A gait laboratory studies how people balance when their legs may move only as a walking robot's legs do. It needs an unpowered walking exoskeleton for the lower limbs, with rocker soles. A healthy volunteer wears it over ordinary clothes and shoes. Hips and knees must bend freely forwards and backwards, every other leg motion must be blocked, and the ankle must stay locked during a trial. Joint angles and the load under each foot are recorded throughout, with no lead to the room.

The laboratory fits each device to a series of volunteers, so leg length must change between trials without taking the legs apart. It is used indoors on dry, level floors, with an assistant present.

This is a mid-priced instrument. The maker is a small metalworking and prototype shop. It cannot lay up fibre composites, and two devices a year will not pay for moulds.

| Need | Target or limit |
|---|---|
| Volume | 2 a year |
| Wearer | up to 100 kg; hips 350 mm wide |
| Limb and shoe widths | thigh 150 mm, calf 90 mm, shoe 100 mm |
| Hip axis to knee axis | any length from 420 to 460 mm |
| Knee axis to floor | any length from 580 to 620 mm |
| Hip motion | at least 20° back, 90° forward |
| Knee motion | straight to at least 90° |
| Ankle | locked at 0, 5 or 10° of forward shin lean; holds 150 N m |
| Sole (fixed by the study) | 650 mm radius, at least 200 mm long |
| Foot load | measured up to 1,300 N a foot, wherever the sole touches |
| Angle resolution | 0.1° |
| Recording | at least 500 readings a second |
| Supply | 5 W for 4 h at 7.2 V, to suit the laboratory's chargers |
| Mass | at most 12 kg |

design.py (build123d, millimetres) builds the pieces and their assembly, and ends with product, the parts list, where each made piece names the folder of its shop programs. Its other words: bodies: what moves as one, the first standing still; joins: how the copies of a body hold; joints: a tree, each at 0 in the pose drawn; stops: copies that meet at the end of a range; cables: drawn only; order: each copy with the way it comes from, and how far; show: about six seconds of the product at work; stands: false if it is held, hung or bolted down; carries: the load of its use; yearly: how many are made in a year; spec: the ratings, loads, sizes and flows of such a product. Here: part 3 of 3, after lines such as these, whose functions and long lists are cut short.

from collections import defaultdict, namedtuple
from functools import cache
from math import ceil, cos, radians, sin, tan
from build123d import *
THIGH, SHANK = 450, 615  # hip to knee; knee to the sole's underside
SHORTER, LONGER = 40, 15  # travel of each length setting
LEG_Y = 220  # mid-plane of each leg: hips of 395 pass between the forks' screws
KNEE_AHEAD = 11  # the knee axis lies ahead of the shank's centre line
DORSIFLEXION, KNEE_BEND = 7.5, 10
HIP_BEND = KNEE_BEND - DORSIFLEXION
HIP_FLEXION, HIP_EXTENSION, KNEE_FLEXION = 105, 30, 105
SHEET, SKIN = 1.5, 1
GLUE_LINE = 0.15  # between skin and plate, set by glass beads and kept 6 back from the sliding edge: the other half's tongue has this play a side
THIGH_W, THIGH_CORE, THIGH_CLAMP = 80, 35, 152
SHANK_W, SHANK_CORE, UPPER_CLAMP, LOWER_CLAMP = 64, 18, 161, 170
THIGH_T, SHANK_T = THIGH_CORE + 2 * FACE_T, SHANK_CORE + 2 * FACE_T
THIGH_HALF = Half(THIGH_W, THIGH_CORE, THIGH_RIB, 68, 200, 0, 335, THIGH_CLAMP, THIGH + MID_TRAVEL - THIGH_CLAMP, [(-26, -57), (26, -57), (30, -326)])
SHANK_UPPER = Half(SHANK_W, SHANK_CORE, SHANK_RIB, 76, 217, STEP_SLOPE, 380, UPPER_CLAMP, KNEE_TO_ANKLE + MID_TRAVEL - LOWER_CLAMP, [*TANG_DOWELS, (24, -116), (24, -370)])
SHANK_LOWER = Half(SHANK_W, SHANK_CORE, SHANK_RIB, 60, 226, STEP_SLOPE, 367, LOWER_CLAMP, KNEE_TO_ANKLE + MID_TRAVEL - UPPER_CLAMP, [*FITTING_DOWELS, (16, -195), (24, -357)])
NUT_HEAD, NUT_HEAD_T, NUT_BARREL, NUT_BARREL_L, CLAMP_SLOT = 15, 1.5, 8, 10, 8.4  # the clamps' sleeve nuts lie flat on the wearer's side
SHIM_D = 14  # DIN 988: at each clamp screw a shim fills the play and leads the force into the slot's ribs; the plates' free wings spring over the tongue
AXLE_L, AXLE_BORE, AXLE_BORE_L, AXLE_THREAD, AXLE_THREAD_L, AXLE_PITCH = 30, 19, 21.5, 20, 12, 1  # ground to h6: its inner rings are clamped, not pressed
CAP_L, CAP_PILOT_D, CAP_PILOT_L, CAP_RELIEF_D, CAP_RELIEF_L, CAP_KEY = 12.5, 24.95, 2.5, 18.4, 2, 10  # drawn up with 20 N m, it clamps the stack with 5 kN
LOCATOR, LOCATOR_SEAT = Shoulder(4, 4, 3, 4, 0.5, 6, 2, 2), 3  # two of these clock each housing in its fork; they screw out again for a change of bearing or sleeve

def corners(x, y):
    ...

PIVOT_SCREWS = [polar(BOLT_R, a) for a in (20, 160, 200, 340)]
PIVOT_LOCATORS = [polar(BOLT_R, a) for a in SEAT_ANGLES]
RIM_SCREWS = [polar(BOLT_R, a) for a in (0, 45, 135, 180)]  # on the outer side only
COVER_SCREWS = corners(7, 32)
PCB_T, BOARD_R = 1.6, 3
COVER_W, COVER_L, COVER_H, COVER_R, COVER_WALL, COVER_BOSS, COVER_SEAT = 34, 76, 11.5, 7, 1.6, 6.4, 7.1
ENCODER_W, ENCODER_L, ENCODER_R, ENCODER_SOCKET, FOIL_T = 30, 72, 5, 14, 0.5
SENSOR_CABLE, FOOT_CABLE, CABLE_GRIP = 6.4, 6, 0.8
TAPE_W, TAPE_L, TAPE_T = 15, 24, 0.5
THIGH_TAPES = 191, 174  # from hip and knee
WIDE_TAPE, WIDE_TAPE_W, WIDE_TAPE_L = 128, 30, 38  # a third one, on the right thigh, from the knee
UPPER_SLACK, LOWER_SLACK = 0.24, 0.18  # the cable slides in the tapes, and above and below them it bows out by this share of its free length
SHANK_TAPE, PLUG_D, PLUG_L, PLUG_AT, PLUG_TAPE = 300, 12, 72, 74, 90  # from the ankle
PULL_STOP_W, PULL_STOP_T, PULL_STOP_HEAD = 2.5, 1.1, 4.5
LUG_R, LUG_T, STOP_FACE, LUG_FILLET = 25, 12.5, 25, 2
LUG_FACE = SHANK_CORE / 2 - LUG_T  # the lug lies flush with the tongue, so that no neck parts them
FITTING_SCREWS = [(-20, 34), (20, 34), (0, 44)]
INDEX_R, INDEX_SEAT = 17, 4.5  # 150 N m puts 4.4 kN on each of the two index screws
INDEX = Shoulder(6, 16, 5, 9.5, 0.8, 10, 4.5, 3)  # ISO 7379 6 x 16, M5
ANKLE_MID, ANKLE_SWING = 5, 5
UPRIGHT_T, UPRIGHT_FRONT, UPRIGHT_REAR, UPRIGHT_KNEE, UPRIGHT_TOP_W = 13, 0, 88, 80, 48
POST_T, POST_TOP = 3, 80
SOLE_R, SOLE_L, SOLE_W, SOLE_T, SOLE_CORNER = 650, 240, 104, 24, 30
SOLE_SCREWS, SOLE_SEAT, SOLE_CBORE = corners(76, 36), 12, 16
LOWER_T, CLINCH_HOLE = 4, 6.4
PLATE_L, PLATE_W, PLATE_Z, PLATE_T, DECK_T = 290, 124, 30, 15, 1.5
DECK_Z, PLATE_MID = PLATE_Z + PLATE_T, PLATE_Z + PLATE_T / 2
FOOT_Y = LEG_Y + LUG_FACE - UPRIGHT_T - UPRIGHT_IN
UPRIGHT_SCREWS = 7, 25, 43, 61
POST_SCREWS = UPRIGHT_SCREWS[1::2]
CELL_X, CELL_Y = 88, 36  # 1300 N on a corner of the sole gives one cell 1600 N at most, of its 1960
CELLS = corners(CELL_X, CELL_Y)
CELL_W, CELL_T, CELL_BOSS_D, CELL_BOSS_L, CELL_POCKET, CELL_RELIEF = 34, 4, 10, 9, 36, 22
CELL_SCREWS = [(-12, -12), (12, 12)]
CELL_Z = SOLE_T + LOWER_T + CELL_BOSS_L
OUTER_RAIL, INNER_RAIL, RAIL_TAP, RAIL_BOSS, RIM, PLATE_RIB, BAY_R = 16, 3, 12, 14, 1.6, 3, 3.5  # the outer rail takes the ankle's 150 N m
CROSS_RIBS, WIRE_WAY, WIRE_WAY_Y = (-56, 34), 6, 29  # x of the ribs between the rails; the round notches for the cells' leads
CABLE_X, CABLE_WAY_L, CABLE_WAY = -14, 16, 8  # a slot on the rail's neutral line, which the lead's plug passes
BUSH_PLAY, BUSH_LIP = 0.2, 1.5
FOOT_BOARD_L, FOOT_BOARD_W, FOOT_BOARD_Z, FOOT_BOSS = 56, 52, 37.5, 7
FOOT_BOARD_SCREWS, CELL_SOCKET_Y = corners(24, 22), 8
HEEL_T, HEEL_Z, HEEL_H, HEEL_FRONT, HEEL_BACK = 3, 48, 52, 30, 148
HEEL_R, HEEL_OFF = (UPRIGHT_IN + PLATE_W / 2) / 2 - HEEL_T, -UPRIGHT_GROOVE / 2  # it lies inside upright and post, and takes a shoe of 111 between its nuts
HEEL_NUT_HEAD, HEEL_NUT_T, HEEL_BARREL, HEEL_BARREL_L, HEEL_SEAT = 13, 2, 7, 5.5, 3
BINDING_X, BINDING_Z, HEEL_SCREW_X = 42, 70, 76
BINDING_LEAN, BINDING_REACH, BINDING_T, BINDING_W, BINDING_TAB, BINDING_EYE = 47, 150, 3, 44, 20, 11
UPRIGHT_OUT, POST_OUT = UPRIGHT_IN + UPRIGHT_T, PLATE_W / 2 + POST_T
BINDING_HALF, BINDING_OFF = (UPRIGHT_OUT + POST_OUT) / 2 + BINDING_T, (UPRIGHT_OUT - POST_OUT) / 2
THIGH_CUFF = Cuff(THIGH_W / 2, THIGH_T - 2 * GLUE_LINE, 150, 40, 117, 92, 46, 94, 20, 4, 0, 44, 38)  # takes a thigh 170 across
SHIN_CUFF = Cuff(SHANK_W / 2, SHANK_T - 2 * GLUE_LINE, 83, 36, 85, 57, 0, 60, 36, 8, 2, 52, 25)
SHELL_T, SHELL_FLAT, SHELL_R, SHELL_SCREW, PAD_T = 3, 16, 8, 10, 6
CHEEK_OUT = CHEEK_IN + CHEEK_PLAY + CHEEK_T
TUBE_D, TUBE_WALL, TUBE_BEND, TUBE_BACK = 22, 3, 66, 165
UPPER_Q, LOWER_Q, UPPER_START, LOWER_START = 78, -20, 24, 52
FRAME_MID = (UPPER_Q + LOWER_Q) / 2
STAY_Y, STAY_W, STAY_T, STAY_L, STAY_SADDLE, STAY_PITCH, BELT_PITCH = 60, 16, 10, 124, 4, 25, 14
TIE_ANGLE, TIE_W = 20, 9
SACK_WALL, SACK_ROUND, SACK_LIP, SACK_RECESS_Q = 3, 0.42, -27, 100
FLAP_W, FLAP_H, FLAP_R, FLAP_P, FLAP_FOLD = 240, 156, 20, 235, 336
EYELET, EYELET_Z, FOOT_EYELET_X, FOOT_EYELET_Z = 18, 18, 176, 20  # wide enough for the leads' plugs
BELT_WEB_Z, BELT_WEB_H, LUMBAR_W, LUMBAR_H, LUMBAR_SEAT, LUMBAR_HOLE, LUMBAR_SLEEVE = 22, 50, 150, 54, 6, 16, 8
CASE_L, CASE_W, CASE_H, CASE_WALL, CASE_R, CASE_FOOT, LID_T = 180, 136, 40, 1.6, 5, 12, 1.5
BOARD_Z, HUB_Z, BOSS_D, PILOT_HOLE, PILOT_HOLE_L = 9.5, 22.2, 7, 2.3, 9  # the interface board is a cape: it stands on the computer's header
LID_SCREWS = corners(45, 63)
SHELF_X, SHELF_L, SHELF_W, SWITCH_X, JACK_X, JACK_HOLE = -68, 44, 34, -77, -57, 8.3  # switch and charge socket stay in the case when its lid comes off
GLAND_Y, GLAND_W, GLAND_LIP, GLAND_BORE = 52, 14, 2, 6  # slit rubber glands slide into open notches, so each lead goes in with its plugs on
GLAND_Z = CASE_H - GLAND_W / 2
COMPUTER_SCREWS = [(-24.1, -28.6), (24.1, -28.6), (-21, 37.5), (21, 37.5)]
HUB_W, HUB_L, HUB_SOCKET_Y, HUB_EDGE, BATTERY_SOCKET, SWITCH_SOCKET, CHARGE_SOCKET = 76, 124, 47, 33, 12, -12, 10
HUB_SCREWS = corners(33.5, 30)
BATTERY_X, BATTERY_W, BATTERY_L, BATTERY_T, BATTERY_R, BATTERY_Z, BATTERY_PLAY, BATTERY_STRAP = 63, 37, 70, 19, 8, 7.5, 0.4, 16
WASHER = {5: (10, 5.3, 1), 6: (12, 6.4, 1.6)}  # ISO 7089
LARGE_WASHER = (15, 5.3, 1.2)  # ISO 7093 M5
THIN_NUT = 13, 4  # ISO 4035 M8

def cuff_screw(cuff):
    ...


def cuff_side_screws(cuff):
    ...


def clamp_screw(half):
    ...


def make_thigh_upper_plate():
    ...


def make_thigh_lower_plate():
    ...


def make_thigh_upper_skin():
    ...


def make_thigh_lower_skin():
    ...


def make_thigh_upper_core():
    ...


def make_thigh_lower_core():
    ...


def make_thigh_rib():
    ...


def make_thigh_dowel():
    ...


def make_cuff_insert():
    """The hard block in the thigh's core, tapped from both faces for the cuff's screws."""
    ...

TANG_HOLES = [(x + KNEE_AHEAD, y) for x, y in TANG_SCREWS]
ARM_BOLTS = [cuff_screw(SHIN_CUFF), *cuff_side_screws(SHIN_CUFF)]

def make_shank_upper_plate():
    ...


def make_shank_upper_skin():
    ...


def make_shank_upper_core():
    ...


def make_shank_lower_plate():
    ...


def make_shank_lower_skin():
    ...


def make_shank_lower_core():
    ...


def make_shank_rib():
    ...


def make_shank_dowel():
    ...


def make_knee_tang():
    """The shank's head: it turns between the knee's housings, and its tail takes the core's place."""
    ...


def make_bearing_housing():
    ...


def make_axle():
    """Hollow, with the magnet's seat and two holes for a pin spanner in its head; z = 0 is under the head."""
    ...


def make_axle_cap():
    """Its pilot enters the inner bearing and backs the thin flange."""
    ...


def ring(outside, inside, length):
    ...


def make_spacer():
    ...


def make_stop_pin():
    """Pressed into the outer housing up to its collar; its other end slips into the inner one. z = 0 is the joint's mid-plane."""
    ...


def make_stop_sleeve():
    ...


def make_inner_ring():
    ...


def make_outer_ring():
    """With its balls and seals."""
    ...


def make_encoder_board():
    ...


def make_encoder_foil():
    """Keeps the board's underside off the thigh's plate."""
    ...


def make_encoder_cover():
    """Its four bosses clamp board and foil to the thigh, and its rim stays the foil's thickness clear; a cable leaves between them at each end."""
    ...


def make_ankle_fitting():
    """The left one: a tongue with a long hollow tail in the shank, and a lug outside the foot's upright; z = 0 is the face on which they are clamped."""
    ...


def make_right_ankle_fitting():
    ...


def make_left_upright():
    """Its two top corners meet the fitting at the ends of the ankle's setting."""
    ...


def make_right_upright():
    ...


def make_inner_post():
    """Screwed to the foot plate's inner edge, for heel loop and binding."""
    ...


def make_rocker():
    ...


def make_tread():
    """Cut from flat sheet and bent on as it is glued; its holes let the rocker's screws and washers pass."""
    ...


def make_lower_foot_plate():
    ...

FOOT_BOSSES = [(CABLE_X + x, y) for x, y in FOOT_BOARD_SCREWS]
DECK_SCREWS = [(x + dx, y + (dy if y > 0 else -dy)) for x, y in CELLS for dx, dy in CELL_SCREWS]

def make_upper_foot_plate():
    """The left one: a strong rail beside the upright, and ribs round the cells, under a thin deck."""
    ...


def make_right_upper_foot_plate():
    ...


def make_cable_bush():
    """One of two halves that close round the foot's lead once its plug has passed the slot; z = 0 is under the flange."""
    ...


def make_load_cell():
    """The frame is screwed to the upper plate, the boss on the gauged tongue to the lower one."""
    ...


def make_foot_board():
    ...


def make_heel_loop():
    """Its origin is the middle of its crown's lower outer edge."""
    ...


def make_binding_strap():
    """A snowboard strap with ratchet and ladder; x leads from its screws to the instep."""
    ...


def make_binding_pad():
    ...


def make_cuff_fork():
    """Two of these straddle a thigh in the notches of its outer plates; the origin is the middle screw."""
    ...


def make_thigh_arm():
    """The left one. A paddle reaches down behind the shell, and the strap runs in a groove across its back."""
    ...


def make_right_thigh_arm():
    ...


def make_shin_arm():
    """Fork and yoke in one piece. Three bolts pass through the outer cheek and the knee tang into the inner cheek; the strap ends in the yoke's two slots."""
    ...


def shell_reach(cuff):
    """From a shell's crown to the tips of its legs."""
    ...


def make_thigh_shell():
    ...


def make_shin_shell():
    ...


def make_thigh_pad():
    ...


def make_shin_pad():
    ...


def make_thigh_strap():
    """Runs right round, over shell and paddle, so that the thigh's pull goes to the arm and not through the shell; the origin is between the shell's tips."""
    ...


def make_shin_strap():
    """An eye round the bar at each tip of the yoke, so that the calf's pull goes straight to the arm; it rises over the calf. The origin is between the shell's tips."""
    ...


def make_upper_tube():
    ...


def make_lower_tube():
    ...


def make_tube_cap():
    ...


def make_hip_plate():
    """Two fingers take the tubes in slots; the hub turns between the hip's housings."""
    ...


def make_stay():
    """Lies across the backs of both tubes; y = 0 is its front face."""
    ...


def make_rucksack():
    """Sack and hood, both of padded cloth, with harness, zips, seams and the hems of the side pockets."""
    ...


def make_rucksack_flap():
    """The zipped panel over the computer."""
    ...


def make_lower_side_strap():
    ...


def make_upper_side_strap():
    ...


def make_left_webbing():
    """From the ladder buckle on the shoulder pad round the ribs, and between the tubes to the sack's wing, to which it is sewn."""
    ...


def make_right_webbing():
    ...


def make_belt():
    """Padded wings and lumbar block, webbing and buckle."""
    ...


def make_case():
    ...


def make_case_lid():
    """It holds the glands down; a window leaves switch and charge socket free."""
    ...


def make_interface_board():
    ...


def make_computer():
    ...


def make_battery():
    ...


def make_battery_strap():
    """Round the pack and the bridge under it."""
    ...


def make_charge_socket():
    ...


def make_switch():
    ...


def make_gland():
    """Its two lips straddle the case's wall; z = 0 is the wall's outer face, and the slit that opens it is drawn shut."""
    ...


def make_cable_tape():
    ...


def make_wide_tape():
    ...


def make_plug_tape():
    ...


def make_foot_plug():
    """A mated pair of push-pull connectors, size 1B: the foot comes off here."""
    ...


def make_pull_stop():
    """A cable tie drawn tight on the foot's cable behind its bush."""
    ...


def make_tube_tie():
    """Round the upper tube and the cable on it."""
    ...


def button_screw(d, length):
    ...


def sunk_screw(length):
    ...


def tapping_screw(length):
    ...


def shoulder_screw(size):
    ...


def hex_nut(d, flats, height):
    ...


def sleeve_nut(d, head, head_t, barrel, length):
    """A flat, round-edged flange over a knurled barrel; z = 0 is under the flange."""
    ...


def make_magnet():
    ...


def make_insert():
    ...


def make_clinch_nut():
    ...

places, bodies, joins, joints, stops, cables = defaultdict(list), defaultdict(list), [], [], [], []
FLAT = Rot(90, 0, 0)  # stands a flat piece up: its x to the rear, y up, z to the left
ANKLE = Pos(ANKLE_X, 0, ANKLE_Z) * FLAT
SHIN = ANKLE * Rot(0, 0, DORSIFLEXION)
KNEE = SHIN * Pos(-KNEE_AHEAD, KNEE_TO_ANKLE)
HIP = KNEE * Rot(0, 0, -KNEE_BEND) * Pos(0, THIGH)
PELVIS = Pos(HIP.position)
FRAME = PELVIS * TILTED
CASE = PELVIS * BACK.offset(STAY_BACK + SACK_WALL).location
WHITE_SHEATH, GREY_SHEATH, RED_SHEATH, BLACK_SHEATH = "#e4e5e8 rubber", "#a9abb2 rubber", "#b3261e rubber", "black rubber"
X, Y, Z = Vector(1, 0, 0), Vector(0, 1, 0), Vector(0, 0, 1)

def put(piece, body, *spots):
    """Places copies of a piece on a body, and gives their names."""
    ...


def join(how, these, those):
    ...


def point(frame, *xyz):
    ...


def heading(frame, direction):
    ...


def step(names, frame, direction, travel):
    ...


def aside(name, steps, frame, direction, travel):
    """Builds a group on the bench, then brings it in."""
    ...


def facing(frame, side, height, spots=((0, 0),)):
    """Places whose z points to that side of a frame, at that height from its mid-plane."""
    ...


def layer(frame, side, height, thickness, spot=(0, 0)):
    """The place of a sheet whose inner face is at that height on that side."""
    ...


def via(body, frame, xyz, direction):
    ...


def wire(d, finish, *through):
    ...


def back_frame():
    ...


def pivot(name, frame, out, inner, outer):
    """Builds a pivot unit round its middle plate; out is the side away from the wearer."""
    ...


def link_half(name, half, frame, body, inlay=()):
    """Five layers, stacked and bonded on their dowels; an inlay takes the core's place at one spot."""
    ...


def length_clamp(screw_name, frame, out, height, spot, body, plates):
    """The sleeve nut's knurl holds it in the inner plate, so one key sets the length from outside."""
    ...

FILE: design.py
def fork_fixings(frame, out, body):
    """The screws between a thigh fork and its pivot unit, the fitted ones first. With all of them out, the unit slides out of the fork."""
    rows = [(side, piece, spots) for side in (-1, 1) for piece, spots in (("Locating screw", PIVOT_LOCATORS), ("Pivot screw", PIVOT_SCREWS))] + [(out, "Rim screw", RIM_SCREWS)]
    return [step(put(piece, body, *facing(frame, side, THIGH_T / 2, spots)), frame, side * Z, 12) for side, piece, spots in rows]


def encoder(frame, out, body):
    """The board's inlet points along the frame's y."""
    foil, seat = put("Encoder foil", body, *facing(frame, out, THIGH_T / 2)), facing(frame, out, THIGH_T / 2 + FOIL_T)
    screws = put("Cover screw", body, *facing(frame, out, THIGH_T / 2 + FOIL_T + COVER_SEAT, COVER_SCREWS))
    return [step(names, frame, out * Z, 20) for names in (foil, put("Encoder board", body, *seat), put("Encoder cover", body, *seat), screws)]


def arm_place(cuff, frame, out):
    return frame * Plane((0, -cuff.at), x_dir=X, z_dir=out * Y).location


def fit_shell(name, cuff, frame, out, body):
    """Two sunk screws hold the shell on its arm, and the pad goes over them. Gives the steps, the screws' seats, the shell and the strap."""
    crown = frame * Plane((cuff.crown, -cuff.at - cuff.drop, -out * cuff.centre), x_dir=X, z_dir=Y).location
    seats = [crown * Pos(0, 0, k * SHELL_SCREW) * Rot(0, -90, 0) for k in (-1, 1)]
    shell, pad = put(f"{name} shell", body, crown), put(f"{name} pad", body, crown)
    screws = put("Shell screw", body, *[seat * Pos(0, 0, SHELL_T) for seat in seats])
    join("glue", shell, pad)
    return [step(shell, frame, -X, 160), step(screws, frame, -X, 25), step(pad, frame, -X, 130)], seats, shell, put(f"{name} strap", body, crown * Pos(-shell_reach(cuff), 0))


def fit_thigh_cuff(frame, out, body):
    """The arm's forks are held by three screws from each side."""
    cuff, side = THIGH_CUFF, THIGH_CUFF.link / 2
    arm = put("Thigh arm" if out > 0 else "Right thigh arm", body, arm_place(cuff, frame, out))
    forks = put("Cuff fork", body, *[layer(frame, k, side - SHEET, SHEET, cuff_screw(cuff)) for k in (-1, 1)])
    lining, seats, shell, strap = fit_shell("Thigh", cuff, frame, out, body)
    inserts = put("Insert", body, *seats)
    join("glue", arm, forks)
    join("press", arm, inserts)  # melted in with a hot tip
    join("tie", strap, shell + arm)
    steps = aside(f"{body} cuff arm", [{"put": arm}, step(inserts, frame, -X, 10), step(forks[:1], frame, -Z, 5), step(forks[1:], frame, Z, 5)], frame, X, 25)
    for k in (1, -1):
        fixings = put("Thigh cuff screw", body, *facing(frame, k, side, [cuff_screw(cuff)])) + put("Thigh cuff side screw", body, *facing(frame, k, side, cuff_side_screws(cuff)))
        steps.append(step(fixings, frame, k * Z, 20))
    return steps + lining, {"put": strap, "in_place": "threaded"}


def fit_shin_cuff(frame, out, body):
    """Three M5 bolts from the outside, drawn up with 5 N m, clamp the fork on the link with 15 kN; no head stands on the wearer's side."""
    arm = put("Shin arm", body, arm_place(SHIN_CUFF, frame, out))
    bolts = put("Shin cuff screw", body, *facing(frame, out, CHEEK_OUT, ARM_BOLTS[:1])) + put("Shin cuff side screw", body, *facing(frame, out, CHEEK_OUT, ARM_BOLTS[1:]))
    lining, _, _, strap = fit_shell("Shin", SHIN_CUFF, frame, out, body)
    return [step(arm, frame, X, 45), step(bolts, frame, out * Z, 35), *lining], {"put": strap, "in_place": "threaded"}

def foot(side, out, body):
    """Built from the upper plate down; only the four cells reach the lower plate."""
    frame, ankle = Pos(0, -out * FOOT_Y), ANKLE * Pos(0, 0, out * LEG_Y)

    def below(z, spots):
        return facing(frame, -1, -z, spots)

    def beside(k, y, spots):
        """On the outer side for k = 1, on the inner for k = -1."""
        return facing(frame * FLAT, k * out, y, spots)

    plate = put("Upper foot plate" if out > 0 else "Right upper foot plate", body, frame * Pos(0, 0, PLATE_Z))
    upright = put(f"{side.title()} upright", body, ankle * Pos(0, 0, out * LUG_FACE - (1 + out) * UPRIGHT_T / 2))
    post = put("Inner post", body, layer(frame * ANKLE, -out, PLATE_W / 2, POST_T))
    steps = [{"put": plate}, step(upright, frame, -out * Y, 10), step(put("Upright screw", body, *beside(1, UPRIGHT_OUT, [(x, PLATE_MID) for x in UPRIGHT_SCREWS])), frame, -out * Y, 25),
             step(post, frame, out * Y, 10), step(put("Post screw", body, *beside(-1, POST_OUT, [(x, PLATE_MID) for x in POST_SCREWS])), frame, out * Y, 15)]
    mouth, = beside(-1, OUTER_RAIL - PLATE_W / 2, [(CABLE_X, PLATE_MID)])
    bush = put("Cable bush", body, mouth, mouth * Rot(0, 0, 180))
    join("glue", bush, plate)  # with a dab of silicone, which lets go when the lead is changed
    steps += [{"put": [half], "path": [list(out * (OUTER_RAIL + 1) * Y), list(-PLATE_T * Z)]} for half in bush]
    board = frame * Pos(CABLE_X, 0, FOOT_BOARD_Z) * Rot(0, 180, 0) * Rot(0, 0, 90 - 90 * out)
    steps += [step(put("Foot board", body, board), frame, -Z, 15), step(put("Foot board screw", body, *below(FOOT_BOARD_Z - PCB_T, FOOT_BOSSES)), frame, -Z, 15)]
    steps.append({"put": put("Pull stop", body, mouth * Pos(0, 0, BUSH_LIP)), "in_place": "tied"})
    cells = put("Load cell", body, *[frame * Pos(x, y, CELL_Z) * Rot(0, 0, 0 if y > 0 else 90) for x, y in CELLS])
    steps += [step(cells, frame, -Z, 25), step(put("Deck screw", body, *facing(frame, 1, DECK_Z, DECK_SCREWS)), frame, Z, 15)]
    lower, nuts = put("Lower foot plate", body, frame * Pos(0, 0, SOLE_T)), put("Clinch nut", body, *facing(frame, 1, SOLE_T + LOWER_T, SOLE_SCREWS))
    join("press", lower, nuts)
    steps += aside(f"{side} lower plate", [{"put": lower}, step(nuts, frame, Z, 5)], frame, -Z, 10) + [step(put("Cell screw", body, *below(SOLE_T, CELLS)), frame, -Z, 12)]
    rocker, tread = put("Rocker", body, frame), put("Tread", body, frame)
    join("glue", tread, rocker)
    steps += aside(f"{side} rocker", [{"put": rocker}, step(tread, frame, -Z, 10)], frame, -Z, 10)
    steps += [step(put("Large washer", body, *below(SOLE_SEAT, SOLE_SCREWS)), frame, -Z, 15)]
    steps += [step(put("Rocker screw", body, *below(SOLE_SEAT - LARGE_WASHER[2], SOLE_SCREWS)), frame, -Z, 35)]
    loop, spots = put("Heel loop", body, frame * Pos(HEEL_BACK, -out * HEEL_OFF, HEEL_Z)), [(BINDING_X, BINDING_Z), (HEEL_SCREW_X, BINDING_Z)]
    binding = frame * Pos(BINDING_X, -out * BINDING_OFF, BINDING_Z) * Rot(0, BINDING_LEAN, 0) * Rot(0 if out > 0 else 180, 0, 0) * Rot(0, 0, 180)
    strap, pad = put("Binding strap", body, binding), put("Binding pad", body, binding)
    steps += [step(loop, frame, X, 70), step(strap + pad, binding, X, 80)]
    for k, face, binding_screw, heel_screw in ((1, UPRIGHT_OUT, "Binding screw", "Heel screw"), (-1, POST_OUT, "Inner binding screw", "Inner heel screw")):
        nuts = put("Heel nut", body, *beside(-k, -HEEL_R - k * HEEL_OFF, spots))
        join("press", nuts, loop)
        screws = put(binding_screw, body, *beside(k, face + BINDING_T, spots[:1])) + put(heel_screw, body, *beside(k, face, spots[1:]))
        steps += [step(nuts, frame, k * out * Y, 10), step(screws, frame, -k * out * Y, 24)]
    for x, y in CELLS:  # each lead goes down its cell's pocket and under the ribs
        way, hand, low = x / CELL_X, y / CELL_Y, PLATE_Z + WIRE_WAY / 4
        lane, rib = hand * WIRE_WAY_Y, CROSS_RIBS[x > 0]
        socket = CABLE_X + way * (FOOT_BOARD_L / 2 + 1), hand * CELL_SOCKET_Y, FOOT_BOARD_Z - PCB_T - 2
        run = [((x + way * CELL_W / 4, lane, CELL_Z), (-way, 0, -0.6)), ((x - way * CELL_W / 2, lane, low), (-way, 0, 0)), ((rib, lane - hand, low), (-way, -0.4 * hand, 0)),
               (((rib + socket[0]) / 2, (lane + socket[1]) / 2, low + 1), (-0.25 * way, -hand, 0.1)), (socket, (-way, -0.4 * hand, 0))]
        wire(2, RED_SHEATH, *[via(body, frame, *stretch) for stretch in run])
    return steps, upright


def leg(side, out, hip_plate):
    """out is 1 for the left leg and -1 for the right."""
    thigh, low_thigh, shank, low_shank, sole = [f"{side} {name}" for name in ("thigh", "lower thigh", "shank", "lower shank", "foot")]
    locks = {"upper index screw": INDEX_R, "lower index screw": -INDEX_R}
    hip, knee, ankle = [frame * Pos(0, 0, out * LEG_Y) for frame in (HIP, KNEE, SHIN)]
    thigh_end = hip * Pos(0, -THIGH) * Rot(0, 0, 180)
    shank_top, shank_end = knee * Pos(KNEE_AHEAD, 0) * Rot(0, 180, 0), ankle * Rot(180, 0, 0)

    order, hip_sleeve = pivot(f"{side} hip", hip, out, "pelvis", thigh)
    insert = put("Cuff insert", thigh, hip * Pos(*cuff_screw(THIGH_CUFF), -THIGH_CORE / 2))
    bench, upper_plates, upper_skins, _ = link_half("Thigh upper", THIGH_HALF, hip, thigh, insert)
    order += aside(thigh, bench, hip, -Y, 90) + fork_fixings(hip, out, thigh)
    bench, lower_plates, _, thigh_shims = link_half("Thigh lower", THIGH_HALF, thigh_end, low_thigh)
    order += aside(low_thigh, bench, hip, -Y, 240)
    for frame, body, plates in ((hip, thigh, upper_plates), (thigh_end, low_thigh, lower_plates)):
        steps, thigh_nut = length_clamp("Thigh clamp screw", frame, out, THIGH_T / 2, clamp_screw(THIGH_HALF), body, plates)
        order += steps

    tang = put("Knee tang", shank, knee * Rot(0, 180, 0))
    bench, top_plates, top_skins, _ = link_half("Shank upper", SHANK_UPPER, shank_top, shank, tang)
    bench += [step(put("Tang screw", shank, *facing(shank_top, k, SHANK_T / 2, TANG_HOLES)), shank_top, k * Z, 15) for k in (1, -1)]
    steps, knee_sleeve = pivot(f"{side} knee", thigh_end, out, shank, low_thigh)
    order += aside(shank, bench + steps, hip, -Y, 90) + fork_fixings(thigh_end, out, low_thigh)
    fitting = put("Ankle fitting" if out > 0 else "Right ankle fitting", low_shank, *facing(ankle, out, LUG_FACE))
    bench, end_plates, end_skins, shank_shims = link_half("Shank lower", SHANK_LOWER, shank_end, low_shank, fitting)
    bench += [step(put("Fitting screw", low_shank, *facing(ankle, k, SHANK_T / 2, FITTING_SCREWS)), ankle, k * Z, 15) for k in (1, -1)]
    order += aside(low_shank, bench, knee, -Y, 280)
    for half, frame, body, plates in ((SHANK_UPPER, shank_top, shank, top_plates), (SHANK_LOWER, shank_end, low_shank, end_plates)):
        steps, shank_nut = length_clamp("Shank clamp screw", frame, -out, SHANK_T / 2, clamp_screw(half), body, plates)
        order += steps

    bench, upright = foot(side, out, sole)
    bolt = put("Ankle bolt", sole, *facing(ankle, out, LUG_FACE + LUG_T))
    index = [put("Index screw", f"{side} {name}", *facing(ankle, out, LUG_FACE + LUG_T, [(0, y)]))[0] for name, y in locks.items()]
    order += [{"group": sole, "steps": bench}, {"put": ["@" + sole], "path": [[0, 3 * out, 0], [0, 0, -120]]}, step(bolt + index, ankle, out * Z, 28)]

    thigh_cuff, thigh_strap = fit_thigh_cuff(hip, out, thigh)
    shin_cuff, shin_strap = fit_shin_cuff(shank_top, -out, shank)
    order += thigh_cuff + shin_cuff + encoder(hip, out, thigh) + encoder(hip * Pos(0, -THIGH), out, low_thigh)

    outer = (1 + out) // 2
    taped = [("Cable tape", hip, thigh, upper_plates, THIGH_TAPES[0]), ("Cable tape", thigh_end, low_thigh, lower_plates, THIGH_TAPES[1])]
    for piece, frame, body, plates, at in taped + [("Wide tape", thigh_end, low_thigh, lower_plates, WIDE_TAPE)] * (out < 0):
        tape = put(piece, body, *facing(frame, out, THIGH_T / 2, [(0, -at)]))
        join("glue", tape, [plates[outer]])
        order.append(step(tape, frame, out * Z, 10))
    edge = ankle * Pos(SHANK_W / 2, 0) * Rot(0, 90, 0)
    plug = put("Foot plug", low_shank, edge * Pos(0, PLUG_AT, PLUG_D / 2) * Rot(90, 0, 0))
    tapes = put("Plug tape", low_shank, edge * Pos(0, PLUG_TAPE)) + put("Cable tape", low_shank, edge * Pos(0, SHANK_TAPE))
    join("glue", plug, tapes[:1])
    join("glue", tapes, end_skins)
    order += [step(plug, edge, Z, 10), step(tapes, edge, Z, 20), thigh_strap, shin_strap]

    def joint(name, kind, on, moves, frame, axis, low, high, **more):
        joints.append({"name": f"{side} {name}", "type": kind, "on": on, "moves": moves, "at": point(frame, 0, 0, 0), "axis": heading(frame, axis), "range": [low, high], **more})

    def stop(name, pair):
        stops.extend({"joint": f"{side} {name}", "at": end, "between": pair} for end in joints[-1]["range"])

    # Hip and knee swing freely: like a gauge's hand they follow what they measure, the wearer's leg, which moves and holds them through the cuffs
    # The halves of a link slide in the play that their glue lines leave, and two M6 screws draw the outer plates and their shims down on the tongues
    joint("hip", "hinge", "pelvis", thigh, hip, -Z, -HIP_EXTENSION - HIP_BEND, HIP_FLEXION - HIP_BEND, holds_by="load", lifted=True)
    stop("hip", hip_sleeve + [hip_plate])
    joint("thigh length", "slide", thigh, low_thigh, hip, -Y, -SHORTER, LONGER, holds_by=[thigh_shims[outer], upper_skins[outer]], lifted=True)
    stop("thigh length", thigh_nut + [upper_skins[1 - outer]])
    joint("knee", "hinge", low_thigh, shank, knee, Z, -KNEE_BEND, KNEE_FLEXION - KNEE_BEND, holds_by="load", lifted=True)
    stop("knee", knee_sleeve + tang)
    joint("shank length", "slide", shank, low_shank, knee, -Y, -SHORTER, LONGER, holds_by=[shank_shims[1 - outer], top_skins[1 - outer]], lifted=True)
    stop("shank length", shank_nut + [top_skins[outer]])
    drawn_out = 360 * ceil((INDEX.length + INDEX.thread_l + 0.5) / INDEX.pitch)  # eleven turns free the thread, the rest is a straight pull
    for name, y in locks.items():
        joint(name, "screw", sole, f"{side} {name}", ankle * Pos(0, y), out * Z, 0, drawn_out, pitch=INDEX.pitch, comes_out=True)
    # The ankle does not move in use. It is set to one of four angles with its bolt slack, and the index screws go back into that angle's holes
    joint("ankle", "hinge", low_shank, sole, ankle, -Z, ANKLE_MID - ANKLE_SWING - DORSIFLEXION, ANKLE_MID + ANKLE_SWING - DORSIFLEXION,
          after={f"{side} {name}": drawn_out for name in locks}, holds_by=bolt + fitting, lifted=True)
    stop("ankle", upright + fitting)

    def from_case(y, beyond, z):
        rows = (HUB_W / 2 + 1, HUB_SOCKET_Y, HUB_Z + PCB_T + 3.3), (CASE_L / 2 - 12, GLAND_Y, GLAND_Z), (CASE_L / 2 + GLAND_LIP + 2, GLAND_Y, GLAND_Z), (CASE_L / 2 + beyond, GLAND_Y, z)
        return [via("pelvis", CASE, (-out * x, y * at, height), -out * X) for x, at, height in rows]

    def on_leg(body, frame, *rows):
        return [via(body, frame, (x, y, out * z), (dx, dy, out * dz)) for x, y, z, dx, dy, dz in rows]

    tie = FRAME * Pos(TUBE_BACK - TUBE_BEND, -out * (LEG_Y - TUBE_BEND), UPPER_Q) * Rot(0, 0, out * TIE_ANGLE) * Pos(0, -out * TUBE_BEND) * Plane.YZ.location
    names = put("Tube tie", "pelvis", tie)
    join("tie", names, ["Upper tube-1"])
    order.append({"put": names, "in_place": "tied"})
    on_board, on_plate, socket = THIGH_T / 2 + FOIL_T + PCB_T + SENSOR_CABLE / 2 + 0.1, THIGH_T / 2 + SENSOR_CABLE / 2 + 0.1, ENCODER_SOCKET + 5
    # Slack: the hip cable's bow beside the tube, inside the cover's height, gives the hip's range, the two bows on the thigh its length setting,
    # and a loop inside the sack, drawn out through the eyelet, the hip's and the knee's range for the foot cable.
    wire(SENSOR_CABLE, WHITE_SHEATH, *from_case(1, 50, EYELET_Z), *on_leg("pelvis", FRAME * FLAT, (176, 96, LEG_Y - 32, -0.7, 0.15, 0.7)), via("pelvis", tie, (0, (TUBE_D + SENSOR_CABLE) / 2 + 0.3, 0), -Z),
         *on_leg("pelvis", FRAME * FLAT, (92, 90, LEG_Y + 20, -1, -0.15, 0.7), (38, 103, LEG_Y + 29, -1, -0.1, 0)), *on_leg("pelvis", PELVIS * FLAT, (-19, 85, LEG_Y + 26, 0, -1, 0)),
         *on_leg(thigh, hip, (0, COVER_L / 2 + 1, on_board, 0, -1, 0), (0, socket, on_board, 0, -1, 0)))

    def bow(end, tape, slack):
        """From an encoder's socket to the end of its free length, and on to the far side of a tape."""
        start = COVER_L / 2 + 2
        return [(socket, on_board), (start, on_board), ((start + end) / 2, on_plate + slack * (end - start)), (end, on_plate), (tape + TAPE_W / 2, on_plate)]

    upper, lower = THIGH_TAPES
    wire(SENSOR_CABLE, WHITE_SHEATH, *on_leg(thigh, hip, *[(0, -y, z, 0, -1, 0) for y, z in bow(upper - TAPE_W / 2, upper, UPPER_SLACK)]),
         *on_leg(low_thigh, thigh_end, *[(0, -y, z, 0, 1, 0) for y, z in bow(lower - TAPE_W / 2 if out > 0 else WIDE_TAPE - WIDE_TAPE_W / 2, lower, LOWER_SLACK)[::-1]]))
    behind = SHANK_W / 2 + FOOT_CABLE / 2 + 0.2
    loop = [(240, 52, 130, 1, -0.35, 0.15), (268, 16, 108, 0, -1, -0.5), (222, -14, 90, -1, 0, -0.2), (184, 10, 96, -0.6, 0.6, 0.7), (FOOT_EYELET_X, FOOT_EYELET_Z, 132, 0, 0, 1)]
    wire(FOOT_CABLE, GREY_SHEATH, *from_case(-1, 12, GLAND_Z)[:3], *on_leg("pelvis", PELVIS * FLAT, *loop, (184, -20, 184, 0, -1, 0.3), (186, -140, LEG_Y - 7, -0.1, -1, 0.15)),
         *on_leg(shank, knee, (92, 32, 28, -0.75, -0.65, 0), (22, -43, 25, -0.65, -0.75, -0.05), (-12, -92, 21, 0, -1, -0.1)),
         *on_leg(low_shank, ankle, (5, 361, 18, 1, -0.3, 0), (behind + 4, 332, 7, 0, -1, -0.4), (behind, SHANK_TAPE + 8, 0, 0, -1, 0), (behind, 150, 0, 0, -1, 0),
                 (SHANK_W / 2 + PLUG_D / 2, PLUG_AT + PLUG_L / 2, 0, 0, -1, 0)))
    edge_y, z = FOOT_Y + PLATE_W / 2, PLATE_MID
    wire(FOOT_CABLE, GREY_SHEATH, *on_leg(low_shank, ankle, (SHANK_W / 2 + PLUG_D / 2, PLUG_AT - PLUG_L / 2, 0, 0, -1, 0)),
         *on_leg(sole, FLAT, (66, 62, LEG_Y + 10, -0.7, -0.7, 0.15), (CABLE_X + 31, z + 1, edge_y + 31, -1, -0.1, 0), (CABLE_X, z, edge_y, 0, 0, -1),
                 (CABLE_X, z, edge_y - OUTER_RAIL - BUSH_LIP - PULL_STOP_W, 0, 0, -1), (CABLE_X, z - 1.5, FOOT_Y + FOOT_BOARD_W / 2 + 1, 0, 0, -1)))
    return order


def rucksack():
    sack, flap, belt = put("Rucksack", "pelvis", PELVIS), put("Rucksack flap", "flap", PELVIS), put("Belt", "pelvis", PELVIS)
    straps = put("Lower side strap", "pelvis", PELVIS) + put("Upper side strap", "pelvis", PELVIS)
    webbing = put("Left webbing", "pelvis", PELVIS) + put("Right webbing", "pelvis", PELVIS)

    def inside(piece, z, spots=((0, 0),)):
        return put(piece, "pelvis", *facing(CASE, 1, z, spots))

    case, switch = inside("Case", 0), put("Switch", "pelvis", CASE * Pos(SWITCH_X, 0, CASE_H) * Rot(0, 0, 90))
    socket, nut = inside("Charge socket", CASE_H, [(JACK_X, 0)]), put("Socket nut", "pelvis", *facing(CASE, -1, CASE_WALL - CASE_H, [(JACK_X, 0)]))
    join("snap", case, switch)
    bench = [{"put": case}, step(switch + socket, CASE, Z, 20), {"put": nut, "path": [[travel * v for v in heading(CASE, way)] for travel, way in ((14, -Z), (40, X), (CASE_H, Z))]}]
    order = [step(sack + straps, FRAME, X, 140)] + aside("case", bench, CASE, Z, 170)
    feet, battery, battery_strap = corners(STAY_Y, STAY_PITCH), inside("Battery", BATTERY_Z, [(BATTERY_X, 0)]), inside("Battery strap", BATTERY_Z, [(BATTERY_X, 0)])
    glands = [name for k in (1, -1) for name in put("Gland", "pelvis", *facing(CASE * Plane.YZ.location, k, CASE_L / 2, [(y, GLAND_Z) for y in (-GLAND_Y, GLAND_Y)]))]
    layers = [inside("Washer M5", CASE_WALL, feet), inside("Case screw", CASE_WALL + WASHER[5][2], feet), inside("Computer", BOARD_Z), inside("Board screw", BOARD_Z + PCB_T, COMPUTER_SCREWS),
              inside("Interface board", HUB_Z), inside("Board screw", HUB_Z + PCB_T, HUB_SCREWS), glands, battery]
    order += [step(names, CASE, Z, 160) for names in layers] + [{"put": battery_strap, "in_place": "threaded"}]
    join("tie", battery_strap, battery + case)
    order += [step(inside("Case lid", CASE_H), CASE, Z, 140), step(inside("Lid screw", CASE_H + LID_T, LID_SCREWS), CASE, Z, 15)]
    order += [step(flap, CASE, Z, 40), step(belt, PELVIS, -X, 60)]  # the flap is sewn to the sack along one edge, and only zipped shut here
    joints.append({"name": "flap", "type": "hinge", "on": "pelvis", "moves": "flap", "at": point(FRAME, FLAP_FOLD, 0, FRAME_MID + FLAP_H / 2), "axis": [0, -1, 0], "range": [0, 120],
                   "flexes": flap[0], "holds_by": "hand"})
    front, spots = STAY_T + SACK_WALL, corners(STAY_Y, BELT_PITCH)
    for piece, depth in (("Belt sleeve", front), ("Large washer", front + LUMBAR_SEAT), ("Belt screw", front + LUMBAR_SEAT + LARGE_WASHER[2])):
        order.append(step(put(piece, "pelvis", *facing(CASE, -1, depth, spots)), CASE, -Z, 45))
    order += [{"put": [name], "in_place": "threaded"} for name in webbing]  # up from the sack's wing, through the ladder buckle on its shoulder pad
    join("sew", webbing, sack)
    plug = HUB_Z + PCB_T + 6
    for k, finish in ((-1, RED_SHEATH), (1, BLACK_SHEATH)):
        wire(1.5, finish, via("pelvis", CASE, (BATTERY_X - 10, BATTERY_SOCKET + k, BATTERY_Z + BATTERY_T), Z), via("pelvis", CASE, (HUB_EDGE + 9, BATTERY_SOCKET + k, plug + 8), -X),
             via("pelvis", CASE, (HUB_EDGE, BATTERY_SOCKET + k, plug), -Z))
        for sheath, start, y in ((RED_SHEATH, (SWITCH_X + 2.4, 3.5 * k, CASE_H - 15), SWITCH_SOCKET + 1.25 * k), (finish, (JACK_X + 3, k, CASE_H - 11), CHARGE_SOCKET + 2 * k)):
            wire(1.5, sheath, via("pelvis", CASE, start, X), via("pelvis", CASE, (-HUB_EDGE - 7, y, plug + 7), X), via("pelvis", CASE, (-HUB_EDGE, y, plug), -Z))
    return order


order, hip_plates = back_frame()
order += leg("left", 1, hip_plates[0]) + leg("right", -1, hip_plates[1]) + rucksack()


def copies(name, piece):
    return [place * piece for place in places[name]]


def made(name, material, finish, **more):
    return {name: {"folder": name.lower().replace(" ", "_"), "material": material, "finish": finish, **more}}


def bought(name, what, **more):
    return {name: {"bought": what, **more}}


def tapped(d, pitch, start, end, male=False):
    return {"male": male, "d": d, "pitch": pitch, "from": start, "to": end}


def shoulder_thread(size):
    return [tapped(size.thread, size.pitch, [0, 0, -size.length], [0, 0, -size.length - size.thread_l], male=True)]


if __name__ == "__main__":
    assembly = Compound(children=[
        *copies("Thigh upper plate", make_thigh_upper_plate()),  # Thigh upper plate
        *copies("Thigh lower plate", make_thigh_lower_plate()),  # Thigh lower plate
        *copies("Thigh upper skin", make_thigh_upper_skin()),  # Thigh upper skin
        *copies("Thigh lower skin", make_thigh_lower_skin()),  # Thigh lower skin
        *copies("Thigh rib", make_thigh_rib()),  # Thigh rib
        *copies("Cuff insert", make_cuff_insert()),  # Cuff insert
        *copies("Shank upper plate", make_shank_upper_plate()),  # Shank upper plate
        *copies("Shank lower plate", make_shank_lower_plate()),  # Shank lower plate
        *copies("Shank upper skin", make_shank_upper_skin()),  # Shank upper skin
        *copies("Shank lower skin", make_shank_lower_skin()),  # Shank lower skin
        *copies("Shank rib", make_shank_rib()),  # Shank rib
        *copies("Cuff fork", make_cuff_fork()),  # Cuff fork
        *copies("Thigh upper core", make_thigh_upper_core()),  # Thigh upper core
        *copies("Thigh lower core", make_thigh_lower_core()),  # Thigh lower core
        *copies("Shank upper core", make_shank_upper_core()),  # Shank upper core
        *copies("Shank lower core", make_shank_lower_core()),  # Shank lower core
        *copies("Hip plate", make_hip_plate()),  # Hip plate
        *copies("Upper tube", make_upper_tube()),  # Upper tube
        *copies("Lower tube", make_lower_tube()),  # Lower tube
        *copies("Tube cap", make_tube_cap()),  # Tube cap
        *copies("Stay", make_stay()),  # Stay
        *copies("Bearing housing", make_bearing_housing()),  # Bearing housing
        *copies("Knee tang", make_knee_tang()),  # Knee tang
        *copies("Ankle fitting", make_ankle_fitting()),  # Ankle fitting
        *copies("Right ankle fitting", make_right_ankle_fitting()),  # Right ankle fitting
        *copies("Left upright", make_left_upright()),  # Left upright
        *copies("Right upright", make_right_upright()),  # Right upright
        *copies("Inner post", make_inner_post()),  # Inner post
        *copies("Axle", make_axle()),  # Axle
        *copies("Axle cap", make_axle_cap()),  # Axle cap
        *copies("Spacer", make_spacer()),  # Spacer
        *copies("Stop sleeve", make_stop_sleeve()),  # Stop sleeve
        *copies("Encoder foil", make_encoder_foil()),  # Encoder foil
        *copies("Encoder board", make_encoder_board()),  # Encoder board
        *copies("Foot board", make_foot_board()),  # Foot board
        *copies("Interface board", make_interface_board()),  # Interface board
        *copies("Encoder cover", make_encoder_cover()),  # Encoder cover
        *copies("Thigh arm", make_thigh_arm()),  # Thigh arm
        *copies("Right thigh arm", make_right_thigh_arm()),  # Right thigh arm
        *copies("Shin arm", make_shin_arm()),  # Shin arm
        *copies("Cable bush", make_cable_bush()),  # Cable bush
        *copies("Case", make_case()),  # Case
        *copies("Case lid", make_case_lid()),  # Case lid
        *copies("Thigh shell", make_thigh_shell()),  # Thigh shell
        *copies("Shin shell", make_shin_shell()),  # Shin shell
        *copies("Heel loop", make_heel_loop()),  # Heel loop
        *copies("Thigh pad", make_thigh_pad()),  # Thigh pad
        *copies("Shin pad", make_shin_pad()),  # Shin pad
        *copies("Upper foot plate", make_upper_foot_plate()),  # Upper foot plate
        *copies("Right upper foot plate", make_right_upper_foot_plate()),  # Right upper foot plate
        *copies("Lower foot plate", make_lower_foot_plate()),  # Lower foot plate
        *copies("Rocker", make_rocker()),  # Rocker
        *copies("Tread", make_tread()),  # Tread
        *copies("Bearing inner ring", make_inner_ring()),  # Bearing inner ring
        *copies("Bearing outer ring", make_outer_ring()),  # Bearing outer ring
        *copies("Magnet", make_magnet()),  # Magnet
        *copies("Stop pin", make_stop_pin()),  # Stop pin
        *copies("Load cell", make_load_cell()),  # Load cell
        *copies("Binding strap", make_binding_strap()),  # Binding strap
        *copies("Binding pad", make_binding_pad()),  # Binding pad
        *copies("Thigh strap", make_thigh_strap()),  # Thigh strap
        *copies("Shin strap", make_shin_strap()),  # Shin strap
        *copies("Rucksack", make_rucksack()),  # Rucksack
        *copies("Rucksack flap", make_rucksack_flap()),  # Rucksack flap
        *copies("Belt", make_belt()),  # Belt
        *copies("Lower side strap", make_lower_side_strap()),  # Lower side strap
        *copies("Upper side strap", make_upper_side_strap()),  # Upper side strap
        *copies("Left webbing", make_left_webbing()),  # Left webbing
        *copies("Right webbing", make_right_webbing()),  # Right webbing
        *copies("Computer", make_computer()),  # Computer
        *copies("Battery", make_battery()),  # Battery
        *copies("Battery strap", make_battery_strap()),  # Battery strap
        *copies("Switch", make_switch()),  # Switch
        *copies("Charge socket", make_charge_socket()),  # Charge socket
        *copies("Socket nut", hex_nut(8, *THIN_NUT)),  # Socket nut
        *copies("Gland", make_gland()),  # Gland
        *copies("Foot plug", make_foot_plug()),  # Foot plug
        *copies("Cable tape", make_cable_tape()),  # Cable tape
        *copies("Wide tape", make_wide_tape()),  # Wide tape
        *copies("Plug tape", make_plug_tape()),  # Plug tape
        *copies("Tube tie", make_tube_tie()),  # Tube tie
        *copies("Pull stop", make_pull_stop()),  # Pull stop
        *copies("Thigh dowel", make_thigh_dowel()),  # Thigh dowel
        *copies("Shank dowel", make_shank_dowel()),  # Shank dowel
        *copies("Locating screw", shoulder_screw(LOCATOR)),  # Locating screw
        *copies("Rim screw", button_screw(3, 6)),  # Rim screw
        *copies("Pivot screw", button_screw(4, 8)),  # Pivot screw
        *copies("Cover screw", button_screw(3, 16)),  # Cover screw
        *copies("Thigh clamp screw", button_screw(6, 40)),  # Thigh clamp screw
        *copies("Shank clamp screw", button_screw(6, 25)),  # Shank clamp screw
        *copies("Thigh cuff screw", button_screw(5, 16)),  # Thigh cuff screw
        *copies("Thigh cuff side screw", button_screw(4, 16)),  # Thigh cuff side screw
        *copies("Shin cuff screw", button_screw(5, 30)),  # Shin cuff screw
        *copies("Shin cuff side screw", button_screw(5, 30)),  # Shin cuff side screw
        *copies("Shell screw", sunk_screw(8)),  # Shell screw
        *copies("Tang screw", button_screw(5, 10)),  # Tang screw
        *copies("Fitting screw", button_screw(5, 10)),  # Fitting screw
        *copies("Ankle bolt", button_screw(8, 25)),  # Ankle bolt
        *copies("Index screw", shoulder_screw(INDEX)),  # Index screw
        *copies("Heel screw", button_screw(5, 16)),  # Heel screw
        *copies("Binding screw", button_screw(5, 20)),  # Binding screw
        *copies("Rocker screw", button_screw(5, 20)),  # Rocker screw
        *copies("Foot board screw", button_screw(3, 8)),  # Foot board screw
        *copies("Case screw", button_screw(5, 16)),  # Case screw
        *copies("Belt screw", button_screw(5, 16)),  # Belt screw
        *copies("Inner heel screw", button_screw(5, 8)),  # Inner heel screw
        *copies("Inner binding screw", button_screw(5, 10)),  # Inner binding screw
        *copies("Upright screw", button_screw(6, 20)),  # Upright screw
        *copies("Post screw", button_screw(6, 12)),  # Post screw
        *copies("Deck screw", sunk_screw(8)),  # Deck screw
        *copies("Cell screw", sunk_screw(10)),  # Cell screw
        *copies("Board screw", tapping_screw(9.5)),  # Board screw
        *copies("Lid screw", tapping_screw(9.5)),  # Lid screw
        *copies("Washer M5", ring(*WASHER[5])),  # Washer M5
        *copies("Washer M6", ring(*WASHER[6])),  # Washer M6
        *copies("Large washer", ring(*LARGE_WASHER)),  # Large washer
        *copies("Clamp shim", ring(SHIM_D, NUT_BARREL, GLUE_LINE)),  # Clamp shim
        *copies("Belt sleeve", ring(LUMBAR_SLEEVE, 5.3, LUMBAR_SEAT)),  # Belt sleeve
        *copies("Sleeve nut", sleeve_nut(6, NUT_HEAD, NUT_HEAD_T, NUT_BARREL, NUT_BARREL_L)),  # Sleeve nut
        *copies("Heel nut", sleeve_nut(5, HEEL_NUT_HEAD, HEEL_NUT_T, HEEL_BARREL, HEEL_BARREL_L)),  # Heel nut
        *copies("Insert", make_insert()),  # Insert

        *copies("Clinch nut", make_clinch_nut()),  # Clinch nut
    ])

CARBON, EDGES = ("aluminium 7075-T6", "#26282c anodised"), "#1d1e21 paint"
BRIGHT, SILVER, BLACK = ("aluminium 6061-T6", "aluminium"), ("aluminium 6061-T6", "#c9cbce anodised"), ("aluminium 6061-T6", "#202125 anodised")
PRINTED, CLOTH = ("PA12", "#1b1c1f plastic"), {"material": "fabric", "finish": "#1d1f26 fabric"}
BLACK_STEEL, STAINLESS = {"finish": "blackened steel"}, {"finish": "stainless steel"}
BEARING, BINDING, RUCKSACK = "ball bearing 6905-2RS 25x42x9", "padded snowboard ankle strap with ratchet", "trekking rucksack 30 l"

product = {
    "name": "INSPIIRE passive leg exoskeleton",
    "yearly": 2,
    "pieces": {
        **made("Thigh upper plate", *CARBON),
        **made("Thigh lower plate", *CARBON),
        **made("Thigh upper skin", *CARBON),
        **made("Thigh lower skin", *CARBON),
        **made("Thigh rib", *CARBON),
        **made("Cuff insert", "phenolic laminate", "#26282c plastic"),
        **made("Shank upper plate", *CARBON),
        **made("Shank lower plate", *CARBON),
        **made("Shank upper skin", *CARBON),
        **made("Shank lower skin", *CARBON),
        **made("Shank rib", *CARBON),
        **made("Cuff fork", *CARBON),
        **made("Thigh upper core", "cedar", EDGES),
        **made("Thigh lower core", "cedar", EDGES),
        **made("Shank upper core", "spruce", EDGES),
        **made("Shank lower core", "spruce", EDGES),
        **made("Thigh dowel", *BRIGHT),
        **made("Shank dowel", *BRIGHT),
        **made("Hip plate", *BRIGHT),
        **made("Upper tube", "aluminium 6061-T4", "aluminium"),
        **made("Lower tube", "aluminium 6061-T4", "aluminium"),
        **made("Tube cap", *BRIGHT),
        **made("Stay", *BRIGHT),
        **made("Bearing housing", *BLACK),
        **made("Knee tang", *BLACK),
        **made("Ankle fitting", *SILVER),
        **made("Right ankle fitting", *SILVER),
        **made("Left upright", *BLACK),
        **made("Right upright", *BLACK),
        **made("Inner post", *BLACK),
        **made("Axle", "aluminium 7075-T6", "aluminium", threads=[tapped(AXLE_THREAD, AXLE_PITCH, [0, 0, -AXLE_L], [0, 0, AXLE_THREAD_L - AXLE_L])]),
        **made("Axle cap", "aluminium 7075-T6", "aluminium", threads=[tapped(AXLE_THREAD, AXLE_PITCH, [0, 0, -CAP_L], [0, 0, -CAP_PILOT_L - CAP_RELIEF_L], male=True)]),
        **made("Spacer", "stainless steel 303", "stainless steel"),
        **made("Stop pin", "alloy steel 42CrMo4", "blackened steel"),
        **made("Stop sleeve", "TPU", "black rubber"),
        **made("Encoder foil", "PET", "clear"),
        **made("Encoder board", "FR4", "green plastic"),
        **made("Foot board", "FR4", "green plastic"),
        **made("Interface board", "FR4", "green plastic"),
        **made("Encoder cover", *PRINTED),
        **made("Thigh arm", *PRINTED),
        **made("Right thigh arm", *PRINTED),
        **made("Shin arm", *CARBON),
        **made("Cable bush", *PRINTED),
        **made("Case", *PRINTED),
        **made("Case lid", "ABS", "#1b1c1f plastic"),
        **made("Thigh shell", "ABS", "#1b1c1f plastic"),
        **made("Shin shell", "ABS", "#1b1c1f plastic"),
        **made("Heel loop", "ABS", "#1b1c1f plastic"),
        **made("Thigh pad", "foam", "#2c2e33 plastic"),
        **made("Shin pad", "foam", "#2c2e33 plastic"),
        **made("Upper foot plate", *CARBON),
        **made("Right upper foot plate", *CARBON),
        **made("Lower foot plate", *CARBON),
        **made("Rocker", "MDF", "#7d523d varnish"),
        **bought("Tread", "thermoplastic rubber soling sheet 2, cut to the rocker's outline", material="TPE", finish="black rubber", grams=55),
        **bought("Bearing inner ring", BEARING, material="bearing steel 100Cr6", finish="steel", grams=13),
        **bought("Bearing outer ring", BEARING, material="bearing steel 100Cr6", finish="steel", grams=29),
        **bought("Magnet", "encoder magnet 6x2.5, NdFeB, diametrically magnetised", material="sintered steel", finish="nickel steel", grams=0.5),
        **bought("Load cell", "planar load cell 34x34, full bridge, 200 kg", material="stainless steel 304", finish="stainless steel", grams=30,
                 threads=[tapped(4, 0.7, [0, 0, -CELL_BOSS_L], [0, 0, CELL_T]), *[tapped(4, 0.7, [x, y, CELL_T], [x, y, 0]) for x, y in CELL_SCREWS]]),
        **bought("Binding strap", BINDING, material="TPU", finish="#17181b plastic", grams=65),
        **bought("Binding pad", BINDING, material="foam", finish="#d9dadc plastic", grams=15),
        **bought("Thigh strap", "hook-and-loop strap, 38 webbing", **CLOTH, grams=14),
        **bought("Shin strap", "hook-and-loop strap, 25 webbing", **CLOTH, grams=9),
        **bought("Rucksack", RUCKSACK, **CLOTH, grams=620),
        **bought("Rucksack flap", RUCKSACK, **CLOTH, grams=25),
        **bought("Belt", "padded hip belt with buckle", **CLOTH, grams=210),
        **bought("Lower side strap", RUCKSACK, material="fabric", finish="#a4a7ad fabric", grams=20),
        **bought("Upper side strap", RUCKSACK, material="fabric", finish="#a4a7ad fabric", grams=20),
        **bought("Left webbing", RUCKSACK, **CLOTH, grams=7),
        **bought("Right webbing", RUCKSACK, **CLOTH, grams=7),
        **bought("Computer", "BeagleBone Black Wireless computer 5 V 2.5 W", material="FR4", finish="black plastic", grams=40),
        **bought("Battery", "lithium-ion battery pack 2S 7.2 V 3.4 Ah with protection and thermistor", material="PVC", finish="blue plastic", grams=100),
        **bought("Battery strap", "hook-and-loop battery strap, 16 webbing", **CLOTH, grams=2),
        **bought("Switch", "SWITCH rocker"),
        **bought("Charge socket", "JACK 5.5x2.1"),
        **bought("Socket nut", "ISO4035 M8x1"),
        **bought("Gland", "slit cable grommet 14x14 with strain relief, for cables 6 to 6.5", material="TPE", finish="black rubber", grams=1.5),
        **bought("Foot plug", "push-pull inline connector pair, size 1B, 10 poles", material="brass C360", finish="#8d9096 plastic", grams=40),
        **bought("Cable tape", "cloth tape 15", **CLOTH, grams=0.2),
        **bought("Wide tape", "cloth tape 30", **CLOTH, grams=0.5),
        **bought("Plug tape", "cloth tape 15, long", **CLOTH, grams=0.3),
        **bought("Tube tie", "hook-and-loop cable tie", **CLOTH, grams=1),
        **bought("Pull stop", "cable tie 2.5", material="PA6", finish="black plastic", grams=0.1),
        **bought("Locating screw", "precision shoulder screw 4x4 M3, low head", material="stainless steel 303", **STAINLESS, grams=1, threads=shoulder_thread(LOCATOR)),
        **bought("Rim screw", "ISO7380 M3x6", **STAINLESS),
        **bought("Pivot screw", "ISO7380 M4x8", **BLACK_STEEL),
        **bought("Cover screw", "ISO7380 M3x16", **STAINLESS),
        **bought("Thigh clamp screw", "ISO7380 M6x40", **STAINLESS),
        **bought("Shank clamp screw", "ISO7380 M6x25 10.9", finish="zinc steel"),  # drawn up with 12 N m, since the shank's clamps pass the cuff's twist by friction
        **bought("Thigh cuff screw", "ISO7380 M5x16", **STAINLESS),
        **bought("Thigh cuff side screw", "ISO7380 M4x16", **BLACK_STEEL),
        **bought("Shin cuff screw", "ISO7380 M5x30", **STAINLESS),
        **bought("Shin cuff side screw", "ISO7380 M5x30", **BLACK_STEEL),
        **bought("Shell screw", "ISO10642 M4x8"),
        **bought("Tang screw", "ISO7380 M5x10", **BLACK_STEEL),
        **bought("Fitting screw", "ISO7380 M5x10", **STAINLESS),
        **bought("Ankle bolt", "ISO7380 M8x25", **STAINLESS),
        **bought("Index screw", "shoulder screw ISO 7379 6x16 M5, class 12.9", material="alloy steel 42CrMo4", finish="steel", grams=7, threads=shoulder_thread(INDEX)),
        **bought("Heel screw", "ISO7380 M5x16", **BLACK_STEEL),
        **bought("Binding screw", "ISO7380 M5x20", **STAINLESS),
        **bought("Rocker screw", "ISO7380 M5x20", **STAINLESS),
        **bought("Foot board screw", "ISO7380 M3x8", **STAINLESS),
        **bought("Case screw", "ISO7380 M5x16", **STAINLESS),
        **bought("Belt screw", "ISO7380 M5x16", **STAINLESS),
        **bought("Inner heel screw", "ISO7380 M5x8", **BLACK_STEEL),
        **bought("Inner binding screw", "ISO7380 M5x10", **STAINLESS),
        **bought("Upright screw", "ISO7380 M6x20", **BLACK_STEEL),
        **bought("Post screw", "ISO7380 M6x12", **BLACK_STEEL),
        **bought("Deck screw", "ISO10642 M4x8"),
        **bought("Cell screw", "ISO10642 M4x10"),
        **bought("Board screw", "TAPPING 2.9x9.5"),
        **bought("Lid screw", "TAPPING 2.9x9.5"),
        **bought("Washer M5", "ISO7089 M5"),
        **bought("Washer M6", "ISO7089 M6"),
        **bought("Large washer", "large washer ISO 7093 M5", material="stainless steel 304", **STAINLESS, grams=1.5),
        **bought("Clamp shim", "shim ring DIN 988 8x14x0.15", material="stainless steel 304", **STAINLESS, grams=0.1),
        **bought("Belt sleeve", "spacer sleeve 8x5.3x6", material="aluminium 6061-T6", finish="aluminium", grams=0.5),
        **bought("Sleeve nut", "knurled sleeve nut M6, flat head 15, barrel 8x10, class 10", material="alloy steel 42CrMo4", finish="zinc steel", grams=3.5, threads=[tapped(6, 1, [0, 0, -NUT_BARREL_L], [0, 0, NUT_HEAD_T])]),
        **bought("Heel nut", "knurled sleeve nut M5, flat head 13, barrel 7x5.5", material="stainless steel 303", **STAINLESS, grams=2.5, threads=[tapped(5, 0.8, [0, 0, -HEEL_BARREL_L], [0, 0, HEEL_NUT_T])]),
        **bought("Insert", "INSERT M4x6"),
        **bought("Clinch nut", "CLINCH M5", material="stainless steel 420", **STAINLESS),
    },
    "bodies": bodies,
    "joins": joins,  # screws in metal and the axle caps also get medium threadlocker, which is not listed as glue
    "joints": joints,
    "stops": stops,
    "stands": False,  # it is worn: on its rockers only the wearer keeps it upright
    # Supply: a protected 7.2 V 3.4 Ah pack feeds the interface board through its 2 A fuse and the switch on the case's shelf.
    # Charging: an 8.4 V 1 A charger plugs into the socket beside the switch, and reaches the pack through a diode and the same fuse.
    # 5 V, 2 A rail, from the board's step-down converter: computer 0.5 A over pins 5 and 6 of its header P9; line drivers; each foot board 0.1 A over its grey cable.
    # 3.3 V, 0.6 A rails: one regulator on the interface board, switched on by the computer's own 3.3 V, for the trunk's inertial unit, the line receiver
    # and the encoders, 30 mA a leg; one on each foot board for its cells and chips.
    # Hip and knee encoders: the computer's SPI0, on the white cable from the interface board to the hip's board and on to the knee's, whose second socket stays empty.
    # Load cells: four leads each to the foot board's converter. Foot board, with its inertial unit: SPI1, differential on the grey cable; a multiplexer picks the foot that answers.
    # Nothing is driven, so there is no motor, brake or stop button.
    "cables": cables,
    "order": order,
    "show": [
        {"move": {"left hip": 38, "left knee": 58}, "seconds": 0.9},
        {"move": {"left hip": 22, "left knee": -6, "right hip": -14}, "seconds": 0.7},
        {"move": {"left hip": 0, "left knee": 0, "right hip": 38, "right knee": 58}, "seconds": 1},
        {"move": {"left hip": -14, "right hip": 22, "right knee": -6}, "seconds": 0.7},
        {"move": {"left hip": 0, "right hip": 0, "right knee": 0}, "seconds": 0.7},
        {"move": {"left hip": 72, "left knee": 80}, "seconds": 1},
        {"move": {"left hip": 0, "left knee": 0}, "seconds": 1},
    ],
    "carries": [{"on": ["Upper foot plate-1", "Right upper foot plate-1"], "newtons": 1000}],  # the wearer: this load goes through cells and rockers to the floor, not up the legs
    "spec": {"grams": 10400, "volts": 7.2, "watts": 5, "run_hours": 4,
             "loads": [{"joint": "left ankle", "newton_metres": 150}]},  # push-off against the locked ankle
}
